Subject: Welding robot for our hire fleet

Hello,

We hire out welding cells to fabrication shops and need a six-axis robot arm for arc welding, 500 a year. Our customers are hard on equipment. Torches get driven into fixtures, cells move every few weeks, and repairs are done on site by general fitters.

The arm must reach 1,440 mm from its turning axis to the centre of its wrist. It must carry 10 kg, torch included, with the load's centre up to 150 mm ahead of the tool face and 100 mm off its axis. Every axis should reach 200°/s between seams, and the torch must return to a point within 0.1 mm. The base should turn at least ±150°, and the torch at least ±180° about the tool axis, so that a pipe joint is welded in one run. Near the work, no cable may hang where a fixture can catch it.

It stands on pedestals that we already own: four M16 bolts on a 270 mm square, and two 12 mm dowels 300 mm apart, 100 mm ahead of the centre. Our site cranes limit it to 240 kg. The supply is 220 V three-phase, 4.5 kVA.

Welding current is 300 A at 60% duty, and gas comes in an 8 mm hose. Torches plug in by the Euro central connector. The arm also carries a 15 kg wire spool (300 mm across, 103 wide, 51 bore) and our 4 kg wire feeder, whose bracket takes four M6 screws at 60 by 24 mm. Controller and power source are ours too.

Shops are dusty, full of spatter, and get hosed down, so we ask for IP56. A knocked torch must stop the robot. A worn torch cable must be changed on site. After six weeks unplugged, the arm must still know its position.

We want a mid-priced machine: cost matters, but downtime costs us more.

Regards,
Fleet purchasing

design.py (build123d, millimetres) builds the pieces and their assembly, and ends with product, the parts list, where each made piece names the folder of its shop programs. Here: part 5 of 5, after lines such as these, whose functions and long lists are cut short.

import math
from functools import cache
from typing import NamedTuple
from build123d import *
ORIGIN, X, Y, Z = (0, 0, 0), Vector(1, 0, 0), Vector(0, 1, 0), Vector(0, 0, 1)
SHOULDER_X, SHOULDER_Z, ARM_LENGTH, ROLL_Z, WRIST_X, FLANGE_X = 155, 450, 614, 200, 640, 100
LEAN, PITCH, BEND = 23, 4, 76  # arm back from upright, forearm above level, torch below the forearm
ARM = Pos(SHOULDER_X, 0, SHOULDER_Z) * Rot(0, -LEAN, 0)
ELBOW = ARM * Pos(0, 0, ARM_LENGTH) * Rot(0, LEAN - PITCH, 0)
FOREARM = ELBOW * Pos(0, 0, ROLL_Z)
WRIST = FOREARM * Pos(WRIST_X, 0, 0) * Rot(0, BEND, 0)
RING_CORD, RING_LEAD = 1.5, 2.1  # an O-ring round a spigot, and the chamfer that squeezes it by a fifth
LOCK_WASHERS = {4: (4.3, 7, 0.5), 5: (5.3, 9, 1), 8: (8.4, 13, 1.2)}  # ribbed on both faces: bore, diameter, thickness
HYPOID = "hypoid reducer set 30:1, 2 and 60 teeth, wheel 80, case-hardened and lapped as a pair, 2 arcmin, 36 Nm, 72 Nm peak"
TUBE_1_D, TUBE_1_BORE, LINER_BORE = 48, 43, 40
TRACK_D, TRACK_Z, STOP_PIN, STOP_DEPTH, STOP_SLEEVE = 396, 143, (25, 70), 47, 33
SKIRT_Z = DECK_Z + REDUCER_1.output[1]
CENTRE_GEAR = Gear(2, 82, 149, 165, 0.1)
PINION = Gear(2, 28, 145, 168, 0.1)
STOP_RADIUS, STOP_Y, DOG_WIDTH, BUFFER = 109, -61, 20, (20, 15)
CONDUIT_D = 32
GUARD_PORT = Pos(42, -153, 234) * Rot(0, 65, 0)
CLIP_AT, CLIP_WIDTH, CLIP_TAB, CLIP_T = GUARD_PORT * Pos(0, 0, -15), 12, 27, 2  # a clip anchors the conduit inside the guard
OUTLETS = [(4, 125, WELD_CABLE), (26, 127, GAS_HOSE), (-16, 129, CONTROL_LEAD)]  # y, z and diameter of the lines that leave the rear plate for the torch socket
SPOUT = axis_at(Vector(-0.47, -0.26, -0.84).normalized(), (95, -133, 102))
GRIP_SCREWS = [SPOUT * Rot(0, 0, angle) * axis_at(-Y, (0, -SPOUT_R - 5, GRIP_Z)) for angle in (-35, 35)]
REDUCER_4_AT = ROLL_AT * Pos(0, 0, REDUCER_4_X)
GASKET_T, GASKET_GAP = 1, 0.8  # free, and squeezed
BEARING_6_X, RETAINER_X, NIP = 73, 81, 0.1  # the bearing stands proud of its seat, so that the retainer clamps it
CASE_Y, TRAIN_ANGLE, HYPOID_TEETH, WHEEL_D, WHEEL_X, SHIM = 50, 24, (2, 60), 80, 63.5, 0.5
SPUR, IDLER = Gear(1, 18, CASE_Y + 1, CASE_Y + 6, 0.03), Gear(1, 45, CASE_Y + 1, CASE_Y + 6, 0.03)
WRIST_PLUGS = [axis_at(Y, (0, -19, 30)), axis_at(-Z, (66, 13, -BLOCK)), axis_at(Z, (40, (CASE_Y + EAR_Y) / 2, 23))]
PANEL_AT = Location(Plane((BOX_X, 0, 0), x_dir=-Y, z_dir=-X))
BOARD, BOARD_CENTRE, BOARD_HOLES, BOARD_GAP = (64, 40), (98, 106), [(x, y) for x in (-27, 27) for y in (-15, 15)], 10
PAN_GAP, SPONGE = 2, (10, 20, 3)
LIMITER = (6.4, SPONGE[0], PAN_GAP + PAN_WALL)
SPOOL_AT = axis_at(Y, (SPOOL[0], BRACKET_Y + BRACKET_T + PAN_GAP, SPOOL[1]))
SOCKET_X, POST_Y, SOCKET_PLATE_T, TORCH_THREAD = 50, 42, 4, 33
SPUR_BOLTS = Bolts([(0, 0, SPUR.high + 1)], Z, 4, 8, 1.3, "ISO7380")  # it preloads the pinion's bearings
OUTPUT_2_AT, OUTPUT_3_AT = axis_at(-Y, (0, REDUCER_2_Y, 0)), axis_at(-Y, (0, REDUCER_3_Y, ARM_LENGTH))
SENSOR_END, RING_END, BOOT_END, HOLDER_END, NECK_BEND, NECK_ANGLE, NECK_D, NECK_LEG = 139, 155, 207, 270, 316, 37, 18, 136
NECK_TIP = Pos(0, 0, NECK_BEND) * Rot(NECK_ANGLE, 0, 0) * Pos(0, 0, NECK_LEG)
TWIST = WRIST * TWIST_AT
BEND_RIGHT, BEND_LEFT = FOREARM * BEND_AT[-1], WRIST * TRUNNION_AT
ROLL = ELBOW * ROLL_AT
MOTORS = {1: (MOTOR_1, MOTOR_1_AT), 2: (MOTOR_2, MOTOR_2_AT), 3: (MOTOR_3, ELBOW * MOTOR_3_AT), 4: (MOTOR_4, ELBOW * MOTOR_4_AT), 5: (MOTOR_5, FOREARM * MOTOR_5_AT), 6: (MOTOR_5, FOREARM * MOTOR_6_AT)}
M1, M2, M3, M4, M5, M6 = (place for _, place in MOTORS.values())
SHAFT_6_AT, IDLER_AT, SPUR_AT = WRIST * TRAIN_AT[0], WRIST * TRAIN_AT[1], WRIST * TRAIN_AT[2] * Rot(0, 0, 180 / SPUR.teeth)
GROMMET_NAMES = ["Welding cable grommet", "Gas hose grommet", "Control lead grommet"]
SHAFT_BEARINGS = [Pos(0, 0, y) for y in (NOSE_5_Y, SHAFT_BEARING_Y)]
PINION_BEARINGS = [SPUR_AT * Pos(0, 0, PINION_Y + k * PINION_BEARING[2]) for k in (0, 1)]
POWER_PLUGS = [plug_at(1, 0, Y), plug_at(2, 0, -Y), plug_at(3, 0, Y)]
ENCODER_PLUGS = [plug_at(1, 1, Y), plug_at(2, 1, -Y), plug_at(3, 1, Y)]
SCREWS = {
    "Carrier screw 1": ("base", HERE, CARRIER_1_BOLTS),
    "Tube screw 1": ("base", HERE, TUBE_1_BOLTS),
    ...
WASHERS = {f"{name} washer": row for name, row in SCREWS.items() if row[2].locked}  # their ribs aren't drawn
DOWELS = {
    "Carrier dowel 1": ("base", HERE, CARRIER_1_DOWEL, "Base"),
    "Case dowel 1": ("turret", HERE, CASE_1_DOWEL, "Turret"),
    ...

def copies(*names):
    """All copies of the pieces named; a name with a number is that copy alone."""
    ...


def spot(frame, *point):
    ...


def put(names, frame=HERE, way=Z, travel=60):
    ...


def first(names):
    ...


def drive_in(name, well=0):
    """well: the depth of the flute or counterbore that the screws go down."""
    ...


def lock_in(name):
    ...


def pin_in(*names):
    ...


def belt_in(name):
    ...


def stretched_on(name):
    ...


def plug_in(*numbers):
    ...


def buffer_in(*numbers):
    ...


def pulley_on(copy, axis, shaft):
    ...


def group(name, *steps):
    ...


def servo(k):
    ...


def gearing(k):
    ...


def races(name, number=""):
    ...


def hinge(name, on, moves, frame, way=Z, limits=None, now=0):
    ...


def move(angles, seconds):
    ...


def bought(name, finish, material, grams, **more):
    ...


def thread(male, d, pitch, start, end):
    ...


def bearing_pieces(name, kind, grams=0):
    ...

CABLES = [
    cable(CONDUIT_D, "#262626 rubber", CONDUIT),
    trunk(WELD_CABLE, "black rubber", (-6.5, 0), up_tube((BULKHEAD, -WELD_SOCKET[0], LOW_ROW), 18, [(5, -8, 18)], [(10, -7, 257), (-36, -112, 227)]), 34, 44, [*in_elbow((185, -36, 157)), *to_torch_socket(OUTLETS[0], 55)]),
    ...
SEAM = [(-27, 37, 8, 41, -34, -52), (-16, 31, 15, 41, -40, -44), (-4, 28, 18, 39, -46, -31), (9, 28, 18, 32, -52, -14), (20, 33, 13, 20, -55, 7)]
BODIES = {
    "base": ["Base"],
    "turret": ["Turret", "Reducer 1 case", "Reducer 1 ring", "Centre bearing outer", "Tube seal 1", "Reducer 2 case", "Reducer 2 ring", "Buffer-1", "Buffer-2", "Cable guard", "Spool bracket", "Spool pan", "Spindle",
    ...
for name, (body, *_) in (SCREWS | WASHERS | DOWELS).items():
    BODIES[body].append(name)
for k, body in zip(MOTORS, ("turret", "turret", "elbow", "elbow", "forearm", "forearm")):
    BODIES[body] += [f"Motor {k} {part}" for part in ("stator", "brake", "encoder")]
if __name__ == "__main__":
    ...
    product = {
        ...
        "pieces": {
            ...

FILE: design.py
            "Tube ring": {"bought": f"ORING {TUBE_1_D}x{RING_CORD}", "material": "rubber NBR"},
            "Cap ring": {"bought": "ORING 122x2", "material": "rubber NBR"},
            **bearing_pieces("Centre bearing", "ball bearing 6812, 60 x 78 x 10", 100),
            **bearing_pieces("Support bearing", "ball bearing 6808 2RS, 40 x 52 x 7", 35),
            **bearing_pieces("Flange bearing", "crossed roller bearing RA7008, 70 x 86 x 8", 100),
            **bearing_pieces("Pinion bearing", "angular contact ball bearing 7901, 12 x 24 x 6, matched back to back", 11),
            **bearing_pieces("Idler bearing", "BEARING 6900"),
            **bearing_pieces("Nose bearing", "BEARING 6800"),
            **{name: piece for k in (5, 6) for name, piece in bearing_pieces(f"Shaft {k} bearing", "ball bearing 6800 2RS, 10 x 19 x 5", 5).items()},
            "Hypoid wheel": bought(HYPOID, "steel", "steel", 160),
            "Hypoid pinion": bought(HYPOID, "steel", "steel", 28, threads=SPUR_BOLTS.tapped().threads()),
            "Wheel shim": bought("shim ring 70 x 75 x 0.5, picked to the marked distance", "steel", "steel", 2),
            "Pinion shim": bought("shim ring 12 x 15.5 x 0.5, picked to the marked distance", "steel", "steel", 0.3),
            "Idler washer": bought("shim ring 10 x 13.5 x 0.5", "steel", "steel", 0.3),
            "Pulley spacer": bought("spacer ring 10 x 13 x 3", "steel", "steel", 1.3),
            "Shaft seal": bought("shaft seal 12 x 19 x 3", "black rubber", "rubber FKM", 1),
            "Tube seal 1": bought("shaft seal 48 x 62 x 8", "black rubber", "rubber NBR", 14),
            "Tube seal 4": bought("shaft seal 55 x 63 x 5", "black rubber", "rubber NBR", 7),
            "Flange seal": bought("shaft seal 75 x 85 x 4", "black rubber", "rubber FKM", 9),
            "Inner seal": bought("shaft seal 50 x 58 x 4", "black rubber", "rubber FKM", 5),
            **{name: bought(f"cable grommet for {d} mm", "black rubber", "rubber EPDM", round(0.1 * d, 1)) for name, (_, _, d) in zip(GROMMET_NAMES, OUTLETS)},
            "Turret gland": bought("split four-hole cable grommet for 11, 9, 6 and 6 mm", "black rubber", "rubber EPDM", 16),
            "Elbow gland": bought("split two-hole cable grommet for 9 and 6 mm", "black rubber", "rubber EPDM", 6),
            "Port grommet": bought("split oblong four-hole cable grommet for 4 mm", "black rubber", "rubber EPDM", 9),
            "Window grommet": bought("split grommet for two flat cables", "black rubber", "rubber EPDM", 2),
            "Conduit clip": bought(f"cushioned conduit clip DIN 3016, {CONDUIT_D} x {CLIP_WIDTH}", "zinc steel", "steel", 14),
            "Conduit saddle": bought(f"sliding saddle for {CONDUIT_D} mm robot conduit", "black plastic", "PA6", 32),
            "Conduit grip": bought(f"split ribbed end grip for {CONDUIT_D} mm robot conduit", "black plastic", "PA6", 12),
            "Grip screw": {"bought": "ISO4026 M6x10"},
            "Torch socket": bought("insulated Euro central torch socket EN 60974-12, 400 A, with cable lug, gas nipple, two control pins and wire inlet", "black plastic", "brass", 260,
                                   threads=[thread(True, TORCH_THREAD, 2, (0, 0, SOCKET_X - 1), (0, 0, SOCKET_X + 16))]),
            "Torch socket nut": bought("lock nut M33 x 2", "black plastic", "PA6", 5, threads=[thread(False, TORCH_THREAD, 2, (0, 0, 0), (0, 0, 6))]),
            "Torch plug": bought("Euro central plug of the coaxial torch cable, with wire liner", "black plastic", "brass", 120, threads=[thread(False, TORCH_THREAD, 2, (0, 0, SOCKET_X + 7), (0, 0, SOCKET_X + 16))]),
            "Conduit bush": bought(f"conduit grommet, bore {CONDUIT_D}", "light grey rubber", "rubber EPDM", 9),
            "Guard bush": bought(f"conduit sleeve, bore {CONDUIT_D}", "#262626 rubber", "rubber EPDM", 3),
            "Belt 4": bought("timing belt HTD 430-5M-9", "black rubber", "rubber CR", 15),
            "Belt 5": bought("timing belt HTD 600-5M-9", "black rubber", "rubber CR", 21),
            "Belt 6": bought("timing belt HTD 770-5M-9", "black rubber", "rubber CR", 27),
            "Reducer key": bought("parallel key DIN 6885 A 3 x 3 x 12", "steel", "steel", 1),
            "Pulley key": bought("parallel key DIN 6885 B 3 x 3 x 8", "steel", "steel", 0.5),
            "End washer": bought("washer ISO 7093 M4", "zinc steel", "steel", 1),
            "Pinion washer": bought("shaft end washer 8.4 x 30 x 2.5", "steel", "steel", 13),
            "Earth washer": bought("serrated lock washer DIN 6798 A 6.4 for the earth stud", "zinc steel", "steel", 1),
            "Earth nut": {"bought": "ISO4032 M6", "finish": "zinc steel"},
            "Limiter": bought("compression limiter {} x {} x {}".format(*LIMITER), "zinc steel", "steel", 1.7),
            "Pan washer": bought("sponge rubber washer {} x {} x {}".format(*SPONGE), "black rubber", "rubber EPDM", 0.4),
            "Standoff": {"bought": f"STANDOFF M3x{BOARD_GAP}"},
            "Set screw": {"bought": "ISO4026 M4x6"},
            "Grease plug": {"bought": "ISO4026 M10x8"},
            "Wrist plug": {"bought": "ISO4026 M6x6"},
            **{name: {"bought": f"ISO2338 {pins.d}x{pins.length}"} for name, (_, _, pins, _) in DOWELS.items() if not pins.pivot},
            **{name: bought(f"diamond locating pin {pins.d} x {pins.length}, hardened, shank m6, head g6", "steel", "steel", round(pins.d**2 * pins.length / 200, 1)) for name, (_, _, pins, _) in DOWELS.items() if pins.pivot},
            "Stop pin": {"bought": f"ISO2338 {STOP_PIN[0]}x{STOP_PIN[1]}"},

            "Buffer": bought(f"polyurethane stop buffer {BUFFER[0]} x {BUFFER[1]} with M6 stud", "light grey plastic", "TPU", 10, threads=[thread(True, 6, 1, (0, 0, 0), (0, 0, -10))]),
            "Stop sleeve": bought("polyurethane sleeve 24.4 x 33 x 21", "black plastic", "TPU", 10),
            "Power socket": bought("modular rectangular connector size 16 B, bulkhead, 500 V, 9 pins 40 A, 20 pins 16 A and earth, with rear cable clamp", "grey paint", "aluminium", 240),
            "Signal socket": bought("rectangular connector size 10 B, bulkhead, 42 female contacts 250 V 10 A, with rear cable clamp", "grey paint", "aluminium", 170),
            "Welding socket": bought("welding cable panel socket 50-70, 400 A, insulated", "black plastic", "brass", 130, threads=[thread(True, 26, 1.5, (0, 0, -1), (0, 0, -20))]),
            "Power gasket": bought("flange gasket for a size 16 B bulkhead housing", "black rubber", "rubber NBR", 2.4),
            "Signal gasket": bought("flange gasket for a size 10 B bulkhead housing", "black rubber", "rubber NBR", 2.2),
            "Power cap": bought("rubber sealing cap for a size 16 B bulkhead housing, with cord", "black rubber", "rubber EPDM", 23),
            "Signal cap": bought("rubber sealing cap for a size 10 B bulkhead housing, with cord", "black rubber", "rubber EPDM", 19),
            "Welding gasket": bought(f"flat gasket 26 x 37 x {GASKET_T}", "black rubber", "rubber NBR", 0.7),
            "Gas gasket": bought(f"flat gasket 20 x 25 x {GASKET_T}", "black rubber", "rubber NBR", 0.2),
            "Welding socket nut": bought("lock nut M26 x 1.5", "black plastic", "PA6", 6, threads=[thread(False, 26, 1.5, (0, 0, 0), (0, 0, 6))]),
            "Gas inlet": bought("push-in bulkhead union for 8 mm tube", "nickel", "brass", 45, threads=[thread(True, 20, 1, (0, 0, -1), (0, 0, -20))]),
            "Gas inlet nut": bought("lock nut M20 x 1", "nickel", "brass", 9, threads=[thread(False, 20, 1, (0, 0, 0), (0, 0, 6))]),
            "Battery pack": bought("encoder battery pack 3.6 V, two ER14505 lithium primary cells in a panel drawer", "blue plastic", "ABS", 55),
            "Power plug": bought("angled M23 servo power plug, keyed, 630 V 30 A", "nickel", "zinc", 110, threads=[thread(False, 23, 1, (0, 0, 0), (0, 0, -8))]),
            "Shoulder power plug": bought("angled M40 servo power plug, keyed, 630 V 70 A", "nickel", "zinc", 380, threads=[thread(False, 40, 1.5, (0, 0, 0), (0, 0, -8))]),
            "Encoder plug": bought("angled M17 encoder plug, keyed", "nickel", "zinc", 55, threads=[thread(False, 17, 1, (0, 0, 0), (0, 0, -8))]),
            "Wire spool": bought("wire spool D300, empty", "dark grey plastic", "PS", 750, prop=True),
            "Spool knob": bought("star knob DIN 6336 50 with M10 x 20 stud", "black plastic", "PA6", 45, threads=[thread(True, 10, 1.5, (0, 0, 0), (0, 0, -20))]),
            "Shock sensor": bought("insulated torch mount for a coaxial cable, with shock sensor, 24 V break contact", "aluminium", "aluminium", 950, threads=[thread(True, 84, 1.5, (0, 0, SENSOR_END), (0, 0, RING_END)), thread(True, 40, 1.5, (0, 0, BOOT_END), (0, 0, BOOT_END + 12))]),
            "Sensor ring": bought("ring nut of the torch mount", "aluminium", "aluminium", 115, threads=[thread(False, 84, 1.5, (0, 0, SENSOR_END), (0, 0, RING_END))]),
            "Torch boot": bought("spatter boot of the torch mount", "#1c1c1c rubber", "silicone", 110),
            "Neck holder": bought("torch neck holder with clamp nut", "aluminium", "aluminium", 190, threads=[thread(False, 40, 1.5, (0, 0, BOOT_END), (0, 0, BOOT_END + 12)), thread(False, NECK_D, 1, (0, 0, 240), (0, 0, 255))]),
            "Gooseneck": bought("robot torch neck, air-cooled, 300 A at 60% duty", "nickel", "copper", 330, threads=[thread(True, NECK_D, 1, (0, 0, 240), (0, 0, 255)), thread(True, NECK_D, 1, spot(NECK_TIP, 0, 0, -14), spot(NECK_TIP)), thread(False, 8, 1.25, spot(NECK_TIP), spot(NECK_TIP, 0, 0, -12))]),
            "Contact tip": bought("contact tip M8 for 1.2 mm wire, with diffuser", "copper", "copper", 18, threads=[thread(True, 8, 1.25, (0, 0, 0), (0, 0, -8))]),
            "Gas nozzle": bought("gas nozzle 16 mm", "nickel", "copper", 60, threads=[thread(False, NECK_D, 1, (0, 0, -14), (0, 0, 0))]),
            **{name: {"bought": f"{bolts.standard} M{bolts.size}x{bolts.length}", "finish": "blackened steel" if bolts.size >= 8 or frame is SPOOL_AT else "zinc steel"} for name, (_, frame, bolts) in SCREWS.items()},
            **{name: bought("ribbed lock washer {} x {} x {}".format(*LOCK_WASHERS[bolts.size]), "blackened steel" if bolts.size >= 8 else "zinc steel", "steel", round(bolts.size**3 / 600, 1)) for name, (*_, bolts) in WASHERS.items()},
        },
        "bodies": {body: copies(*names) for body, names in BODIES.items()},
        "joins": [
            *[[copy, "Connector plate-1", "press"] for copy in copies("Standoff")],
            *[[copy, host + "-1", "press"] for name, (*_, host) in DOWELS.items() for copy in copies(name)],
            # retaining compound: these rings could be pressed only through their balls
            *[[copy, seat + "-1", "glue"] for name, seat in (("Centre bearing outer", "Turret"), ("Shaft 5 bearing outer-2", "Bearing housing"), ("Shaft 6 bearing outer", "Trunnion"), ("Nose bearing outer", "Wrist body"),
                                                             ("Shaft 5 bearing outer-1", "Wrist body"), ("Pinion bearing outer", "Wrist body")) for copy in copies(name)],
            *[[name + "-1", "Rear plate-1", "press"] for name in GROMMET_NAMES],
            *[[copy, seat + "-1", "press"] for name, seat in (
                ("Centre bearing inner", "Centre gear"), ("Tube seal 1", "Turret"), ("Tube liner", "Cable tube 1"), ("Turret gland", "Turret"), ("Cap ring", "Lower arm"), ("Cap ring", "Shoulder cap"),
                ("Tube seal 4", "Rear plate"), ("Window grommet", "Cable tube 4"), ("Port grommet", "Forearm"), ("Shaft 5 bearing inner-2", "Shaft 5"), ("Shaft seal-1", "Bearing housing"), ("Shaft seal-2", "Trunnion"),
                ("Shaft 6 bearing inner", "Shaft 6"), ("Stop pin", "Base"), ("Stop sleeve", "Stop pin"), ("Support bearing inner", "Trunnion"), ("Support bearing outer", "Forearm"),
                ("Idler bearing outer", "Idler"), ("Guard bush", "Cable guard"), ("Inner seal", "Wrist body"), ("Flange seal", "Retainer"),
                ("Flange bearing inner", "Flange"), ("Elbow gland", "Elbow housing"), ("Conduit bush", "Dome"),
                ("Power cap", "Power socket"), ("Signal cap", "Signal socket")) for copy in copies(name)],
        ],
        "joints": [
            hinge("axis 1", "base", "turret", Pos(0, 0, SKIRT_Z), Z, (-167, 167)),
            hinge("axis 2", "turret", "lower arm", ARM * OUTPUT_2_AT, -Z, (-80, 145), -LEAN),
            hinge("axis 3", "lower arm", "elbow", ARM * OUTPUT_3_AT, -Z, (-145, 75), LEAN - PITCH),
            hinge("axis 4", "elbow", "forearm", ELBOW * REDUCER_4_AT, Z, (-190, 190)),
            hinge("axis 5", "forearm", "wrist", WRIST, Y, (-210, 50), BEND - 90),
            hinge("axis 6", "wrist", "flange", TWIST * Pos(0, 0, BEARING_6_X), Z, (-220, 220)),
            hinge("centre gear", "turret", "centre gear", Pos(0, 0, CENTRE_GEAR.low)),
            hinge("rotor 1", "turret", "rotor 1", M1, -Z),
            hinge("rotor 2", "turret", "rotor 2", M2, -Z),
            hinge("rotor 3", "elbow", "rotor 3", M3, -Z),
            hinge("input 4", "elbow", "input 4", ELBOW * REDUCER_4_AT),
            hinge("rotor 4", "elbow", "rotor 4", M4),
            hinge("input 5", "forearm", "input 5", BEND_RIGHT * SHAFT_BEARINGS[1], -Z),
            hinge("rotor 5", "forearm", "rotor 5", M5, -Z),
            hinge("hypoid pinion", "wrist", "hypoid pinion", PINION_BEARINGS[1]),
            hinge("idler", "wrist", "idler", IDLER_AT * Pos(0, 0, IDLER.low)),
            hinge("shaft 6", "wrist", "shaft 6", SHAFT_6_AT * SHAFT_BEARINGS[1]),
            hinge("rotor 6", "forearm", "rotor 6", M6),
        ],
        "couples": [
            {"follows": "centre gear", "drive": "axis 1", "ratio": 32.54, "between": ["Reducer 1 input-1", "Reducer 1 case-1"], "unit": True},
            {"follows": "rotor 1", "drive": "centre gear", "ratio": -CENTRE_GEAR.teeth / PINION.teeth, "between": ["Pinion-1", "Centre gear-1"]},
            {"follows": "rotor 2", "drive": "axis 2", "ratio": 121, "between": ["Reducer 2 input-1", "Reducer 2 output-1"], "unit": True},
            {"follows": "rotor 3", "drive": "axis 3", "ratio": -107.66, "between": ["Reducer 3 input-1", "Reducer 3 case-1"], "unit": True},
            {"follows": "input 4", "drive": "axis 4", "ratio": -50, "between": ["Reducer 4 input-1", "Reducer 4 output-1"], "unit": True},
            {"follows": "rotor 4", "drive": "input 4", "between": ["Motor pulley 4-1", "Pulley 4-1"], "belt": "Belt 4-1"},
            {"follows": "input 5", "drive": "axis 5", "ratio": -100, "between": ["Reducer 5 input-1", "Reducer 5 case-1"], "unit": True},
            {"follows": "rotor 5", "drive": "input 5", "between": ["Motor pulley 5-1", "Pulley 5-1"], "belt": "Belt 5-1"},
            {"follows": "hypoid pinion", "drive": "axis 6", "ratio": HYPOID_TEETH[1] / HYPOID_TEETH[0], "between": ["Hypoid pinion-1", "Hypoid wheel-1"], "unit": True},
            {"follows": "idler", "drive": "hypoid pinion", "ratio": -SPUR.teeth / IDLER.teeth, "between": ["Idler-1", "Spur gear-1"]},
            {"follows": "shaft 6", "drive": "idler", "ratio": -IDLER.teeth / SPUR.teeth, "between": ["Shaft 6-1", "Idler-1"]},
            {"follows": "rotor 6", "drive": "shaft 6", "between": ["Motor pulley 6-1", "Pulley 6-1"], "belt": "Belt 6-1"},
        ],
        # Motors 4 to 6 are enclosed: their losses, 50 W at most, go through their plates into the castings.
        # rated: the motor's torque times its ratio, or the reducer's rating where that is less. The gears' losses, up to 30% on axes 1 and 4 to 6, aren't taken off
        "drives": [{"joint": f"axis {k}", "by": [f"Motor {k} stator-1", f"Motor {k} rotor-1"], "rated": rated, "peak": peak, "speed": speed, "brake": True, **({"with": "axis 5"} if k == 6 else {})}
                   for k, (rated, peak, speed) in enumerate(((450, 1200, 285), (600, 1500, 247), (245, 610, 285), (103, 215, 392), (51, 96, 272), (32, 65, 440)), 1)],
        "tools": [{"on": "Flange-1", "at": spot(TWIST, 0, 0, FLANGE_X), "payload_kg": 10}],
        # Supply rails, all from the cabinet but the last:
        #   220 V three-phase from six servo drives, 4.5 kVA: 9, 12, 6, 2.8, 1.6 and 1.6 A rated, three times that at peak. Power socket: motors 1 to 3 on its 40 A pins, the others on 16 A.
        #   The cabinet has the mains breaker and fuses, and each drive limits its motor's current. Each power cable has an earth core, and the connector plate an earth screw for the base.
        #   24 V, 4 A, from the cabinet's six brake relays with a common return, in the same cables as the motors' phases.
        #   5 V, 0.2 A, from each drive to its encoder, with its data pair; signal socket.
        #   24 V, 20 mA, through the shock sensor's break contact into the cabinet's two-channel stop loop, which drops the drives' contactor and the brakes; signal socket.
        #   Welding current, 300 A at 60% duty on 70 mm2, from the power source: welding socket to the torch socket; it returns by the work's own cable. Shielding gas: gas inlet to the torch socket.
        #   3.6 V, 0.3 mA, from the battery pack through the battery board and its fuse to the six encoders, joined at the signal socket.
        # Motors 1 and 2 have a power and an encoder cable each. Motors 3 to 6 share a power and a signal trunk, which run in the conduit with the welding cable and the gas hose and
        # branch in the dome. From each a flat cable of twelve cores goes on to motors 5 and 6. The control lead branches off the signal trunk: the shock sensor's pair, and cores for a feeder's motor and valve.
        # One coaxial torch cable, with the wire liner in its middle, carries current, gas and the sensor's pair from the torch socket to the torch, and is changed by its plug.
        # The wire feeder comes with the power source; it stands on the elbow's pad, and its outlet takes the torch socket's place.
        # Through axis 1 the lines lie loose from the sockets' clamps to the turret's gland and clip, and twist over that whole length. The inline plugs of motors 4 to 6 aren't drawn
        "cables": CABLES,
        "order": [
            first("Base"), *pin_in("Carrier dowel 1"),
            group("reducer 1", first(gearing(1)), stretched_on("Reducer 1 ring"), put("Centre gear"), drive_in("Centre gear screw"), put(races("Centre bearing"))),
            group("turret", first("Turret"), *pin_in("Case dowel 1", "Case dowel 2"), put("Tube seal 1", way=-Z, travel=80), put("@reducer 1", way=-Z, travel=80), drive_in("Case screw 1"), *plug_in(1, 2, 3)),
            put("Stop pin", travel=STOP_PIN[1]), put("Stop sleeve", travel=30),
            group("cable tube 1", first("Cable tube 1"), put("Tube liner", way=-Z, travel=150), put("Tube ring", travel=145)),
            put("@turret", travel=100), drive_in("Carrier screw 1"), put("@cable tube 1", way=-Z, travel=210), drive_in("Tube screw 1"), put("Bottom cover", way=-Z, travel=20), *lock_in("Bottom screw"),
            group("motor 1", first(servo(1)), put("Motor 1 ring", way=-Z), put("Pinion", way=-Z), put("Pinion washer", way=-Z, travel=10), *lock_in("Pinion screw")),
            put("@motor 1", travel=250), drive_in("Motor screw 1"), put("Turret gland", way=Y, travel=15),
            group("reducer 2", first(gearing(2)), stretched_on("Reducer 2 ring")),
            *[group(f"motor {k}", first(servo(k)), put(f"Motor {k} ring", way=-Y)) for k in (2, 3)],
            put("@reducer 2", way=-Y, travel=90), drive_in("Case screw 2"), put("@motor 2", way=Y, travel=90), drive_in("Motor screw 2"), drive_in("Input screw 2"), *buffer_in(1, 2),
            group("cap", first("Shoulder cap"), stretched_on("Cap ring")),
            group("lower arm", first("Lower arm"), *pin_in("Output dowel 2", "Output dowel 3"), *buffer_in(3, 4)),
            put("@lower arm", way=-Y), drive_in("Output screw 2"), *plug_in(4, 5), put("@cap", way=-Y, travel=20),
            group("reducer 3", first(gearing(3)), stretched_on("Reducer 3 ring")),
            group("elbow", first("Elbow housing"), *pin_in("Case dowel 3", "Case dowel 4", "Rear plate dowel", "Rear plate diamond pin"), put("@reducer 3", way=-Y, travel=140), drive_in("Case screw 3"),
                  put("@motor 3", way=Y), drive_in("Motor screw 3"), drive_in("Input screw 3"), *plug_in(6, 7)),
            put("@elbow", way=Y, travel=120), drive_in("Output screw 3"),
            group("hypoid pinion", first("Hypoid pinion"), put("Pinion shim", way=Y, travel=25), *[put(races("Pinion bearing", k), way=Y, travel=25) for k in ("-1", "-2")], put("Spur gear", way=Y, travel=10),
                  put("End washer-3", way=Y, travel=5), drive_in("Spur gear screw")),
            group("idler", first("Idler"), put(races("Idler bearing"), way=Y, travel=10)),
            group("retainer", first("Retainer"), put("Flange seal", TWIST, travel=10)),
            group("flange", first("Flange"), *pin_in("Flange dowel", "Wheel dowel"), put("Wheel shim-2", TWIST, -Z), put(races("Flange bearing"), TWIST, -Z), put("Wheel shim-1", TWIST, -Z), put("Hypoid wheel", TWIST, -Z), drive_in("Wheel screw")),
            group("wrist", first("Wrist body"), *pin_in("Case dowel 5", "Gear case dowel", "Idler pin"), put(races("Nose bearing"), way=Y), put("@hypoid pinion", way=Y), put("Idler washer-1", way=Y, travel=15),
                  put("@idler", way=Y, travel=15), put("Idler washer-2", way=Y, travel=15), put("Gear case", way=Y, travel=20), drive_in("Gear case screw"),
                  put("Inner seal", TWIST), put("@flange", TWIST), put("@retainer", TWIST, travel=30), drive_in("Retainer screw"), put(races("Shaft 5 bearing", "-1"), way=-Y), put(gearing(5), way=-Y), drive_in("Case screw 5"),
                  *[put(f"Wrist plug-{k}", WRIST * place, travel=8) for k, place in enumerate(WRIST_PLUGS, 1)]),
            group("shaft 5", first("Shaft 5"), put(races("Shaft 5 bearing", "-2"), way=-Y), put("Bearing housing", way=-Y), put("Shaft seal-1", way=Y, travel=50), put("Reducer key", FOREARM, X, 6)),
            group("trunnion", first("Trunnion"), put(races("Support bearing"), way=-Y, travel=20), put(races("Shaft 6 bearing"), way=-Y, travel=25), put("Shaft seal-2", way=-Y, travel=20), put("Shaft 6", way=-Y, travel=35)),
            *[group(f"motor {k}", first(servo(k)), put(plate, MOTORS[k][1]), drive_in(f"Motor screw {k}", 120), put(f"Motor pulley {k}", MOTORS[k][1]), put(f"Set screw-{k - 3}", MOTORS[k][1], X, 14))
              for k, plate in ((4, "Motor plate 4"), (5, "Wrist motor plate-1"), (6, "Wrist motor plate-2"))],
            group("reducer 4", first(gearing(4)), stretched_on("Reducer 4 ring")),
            group("forearm", first("Forearm"), *pin_in("Output dowel 4"), put("@wrist", FOREARM, X, 130), put("Output dowel 5", way=-Y, travel=12), put("@shaft 5", way=-Y, travel=70), drive_in("Output screw 5"),
                  put("@trunnion", way=Y), drive_in("Trunnion screw"), *pulley_on(1, 5, BEND_RIGHT), *pulley_on(2, 6, SHAFT_6_AT),
                  put("@motor 5", way=-Y, travel=140), drive_in("Plate screw 5"), put("@motor 6", way=Y, travel=140), drive_in("Plate screw 6"), belt_in("Belt 5"), belt_in("Belt 6"), put("Port grommet", FOREARM, -Z, 12),
                  put("Cable tube 4", ROLL, -Z, 20), drive_in("Tube screw 4"), put("@reducer 4", ROLL, -Z, 180), drive_in("Output screw 4", 36)),
            put("@forearm", ROLL, travel=180), drive_in("Case screw 4"), put("Pulley 4", ROLL, -Z, 110), drive_in("Pulley screw 4"), put("@motor 4", ROLL, -Z, 160), drive_in("Plate screw 4"), belt_in("Belt 4"),
            put("Window grommet", ROLL, -X, 10),
            group("rear plate", first("Rear plate"), put("Tube seal 4", ROLL, -Z, 10), put(", ".join(GROMMET_NAMES), ROLL, -Z, 10), put("Cable guide", ROLL, travel=10), drive_in("Guide screw")),
            put("@rear plate", ROLL, -Z, 70), drive_in("Rear plate screw"), put("Elbow gland", way=Y, travel=15),
            group("torch socket", first("Socket plate"), put("Torch socket", ROLL, -Z, 25), put("Torch socket nut", ROLL, travel=20), put("Torch plug", ROLL, travel=12)),
            put("@torch socket", ROLL, -Z, 45), *lock_in("Socket plate screw"),
            *[put(name, place, travel=15) for name, place in zip(("Power plug-1", "Shoulder power plug", "Power plug-2", *copies("Encoder plug")), POWER_PLUGS + ENCODER_PLUGS)],
            group("connector plate", first("Connector plate"), put("Standoff", PANEL_AT, travel=12), put("Battery board", PANEL_AT, -Z, 20), drive_in("Board screw"), put("Battery pack", PANEL_AT, travel=30), drive_in("Battery screw"),
                  put("Power gasket, Signal gasket, Welding gasket, Gas gasket", PANEL_AT, travel=10),
                  put("Power socket, Signal socket, Welding socket, Gas inlet, Earth washer", PANEL_AT, travel=30), drive_in("Socket screw"), drive_in("Earth screw"),
                  put("Welding socket nut, Gas inlet nut, Earth nut", PANEL_AT, -Z, 25)),
            put("@connector plate", PANEL_AT, travel=40), drive_in("Connector plate screw"), put("Power cap, Signal cap", PANEL_AT, travel=25),
            group("dome", first("Dome"), put("Conduit grip", ELBOW * SPOUT, travel=22), *[put(f"Grip screw-{k}", ELBOW * place, travel=12) for k, place in enumerate(GRIP_SCREWS, 1)],
                  put("Conduit bush", ELBOW * SPOUT, travel=15)),
            group("guard", first("Cable guard"), put("Guard bush", GUARD_PORT, travel=15), put("Conduit clip", way=Y), drive_in("Clip screw")),
            put("@dome", way=-Y), put("@guard", way=-Y), put("Conduit saddle", way=-Y), drive_in("Saddle screw"), put("Conduit clamp, Cover gasket-1", way=-Y), drive_in("Dome screw", 55), drive_in("Clamp screw"), drive_in("Guard screw"),
            put("Right cover", way=-Y), drive_in("Right cover screw"), put("Cover gasket-2", way=Y), put("Left cover", way=Y), drive_in("Left cover screw"),
            put("Spool bracket", way=Y), *lock_in("Bracket screw"), put("Pan washer", way=Y, travel=10), put("Spool pan", way=Y), put("Limiter", way=Y, travel=10), put("Spindle", way=Y), drive_in("Spindle screw"), put("Wire spool", way=Y, travel=120), put("Spool lid", way=Y, travel=100), put("Spool knob", way=Y, travel=25),
            put("Torch adapter", TWIST), drive_in("Adapter screw"), put("Shock sensor", TWIST), drive_in("Sensor screw"), put("Sensor ring", TWIST, travel=90), put("Torch boot", TWIST, travel=80), put("Neck holder", TWIST),
            put("Gooseneck", TWIST, travel=40), put("Contact tip", TWIST * NECK_TIP, travel=15), put("Gas nozzle", TWIST * NECK_TIP),
        ],
        "show": [
            move((-36, 41, -11, 33, -18, -49), 1.1),  # over the start of a straight seam, 900 long, 900 ahead and 330 high
            move((-36, 45, -3, 39, -28, -58), 0.4),
            *[move(angles, 0.55) | {"steady": True} for angles in SEAM],  # along it, the torch at a steady push angle
            move((20, 28, 4, 13, -43, 15), 0.4),  # lift off
            move((55, 8, -22, -70, -30, 170), 0.9),  # turn the nozzle toward the cleaning station
            move((0, 0, 0, 0, 0, 0), 1),
        ],
        "stands": False,
        "mounted": ["Base-1"],
        # Every lead leaves a casting through a gland that grips it, and each shaft through a lip seal. Liquid gasket seals the reducers' faces, the gear case and the metal covers, and isn't drawn
        "spec": {"grams": 210000, "volts": 220, "watts": 4500, "ip": 56},
    }
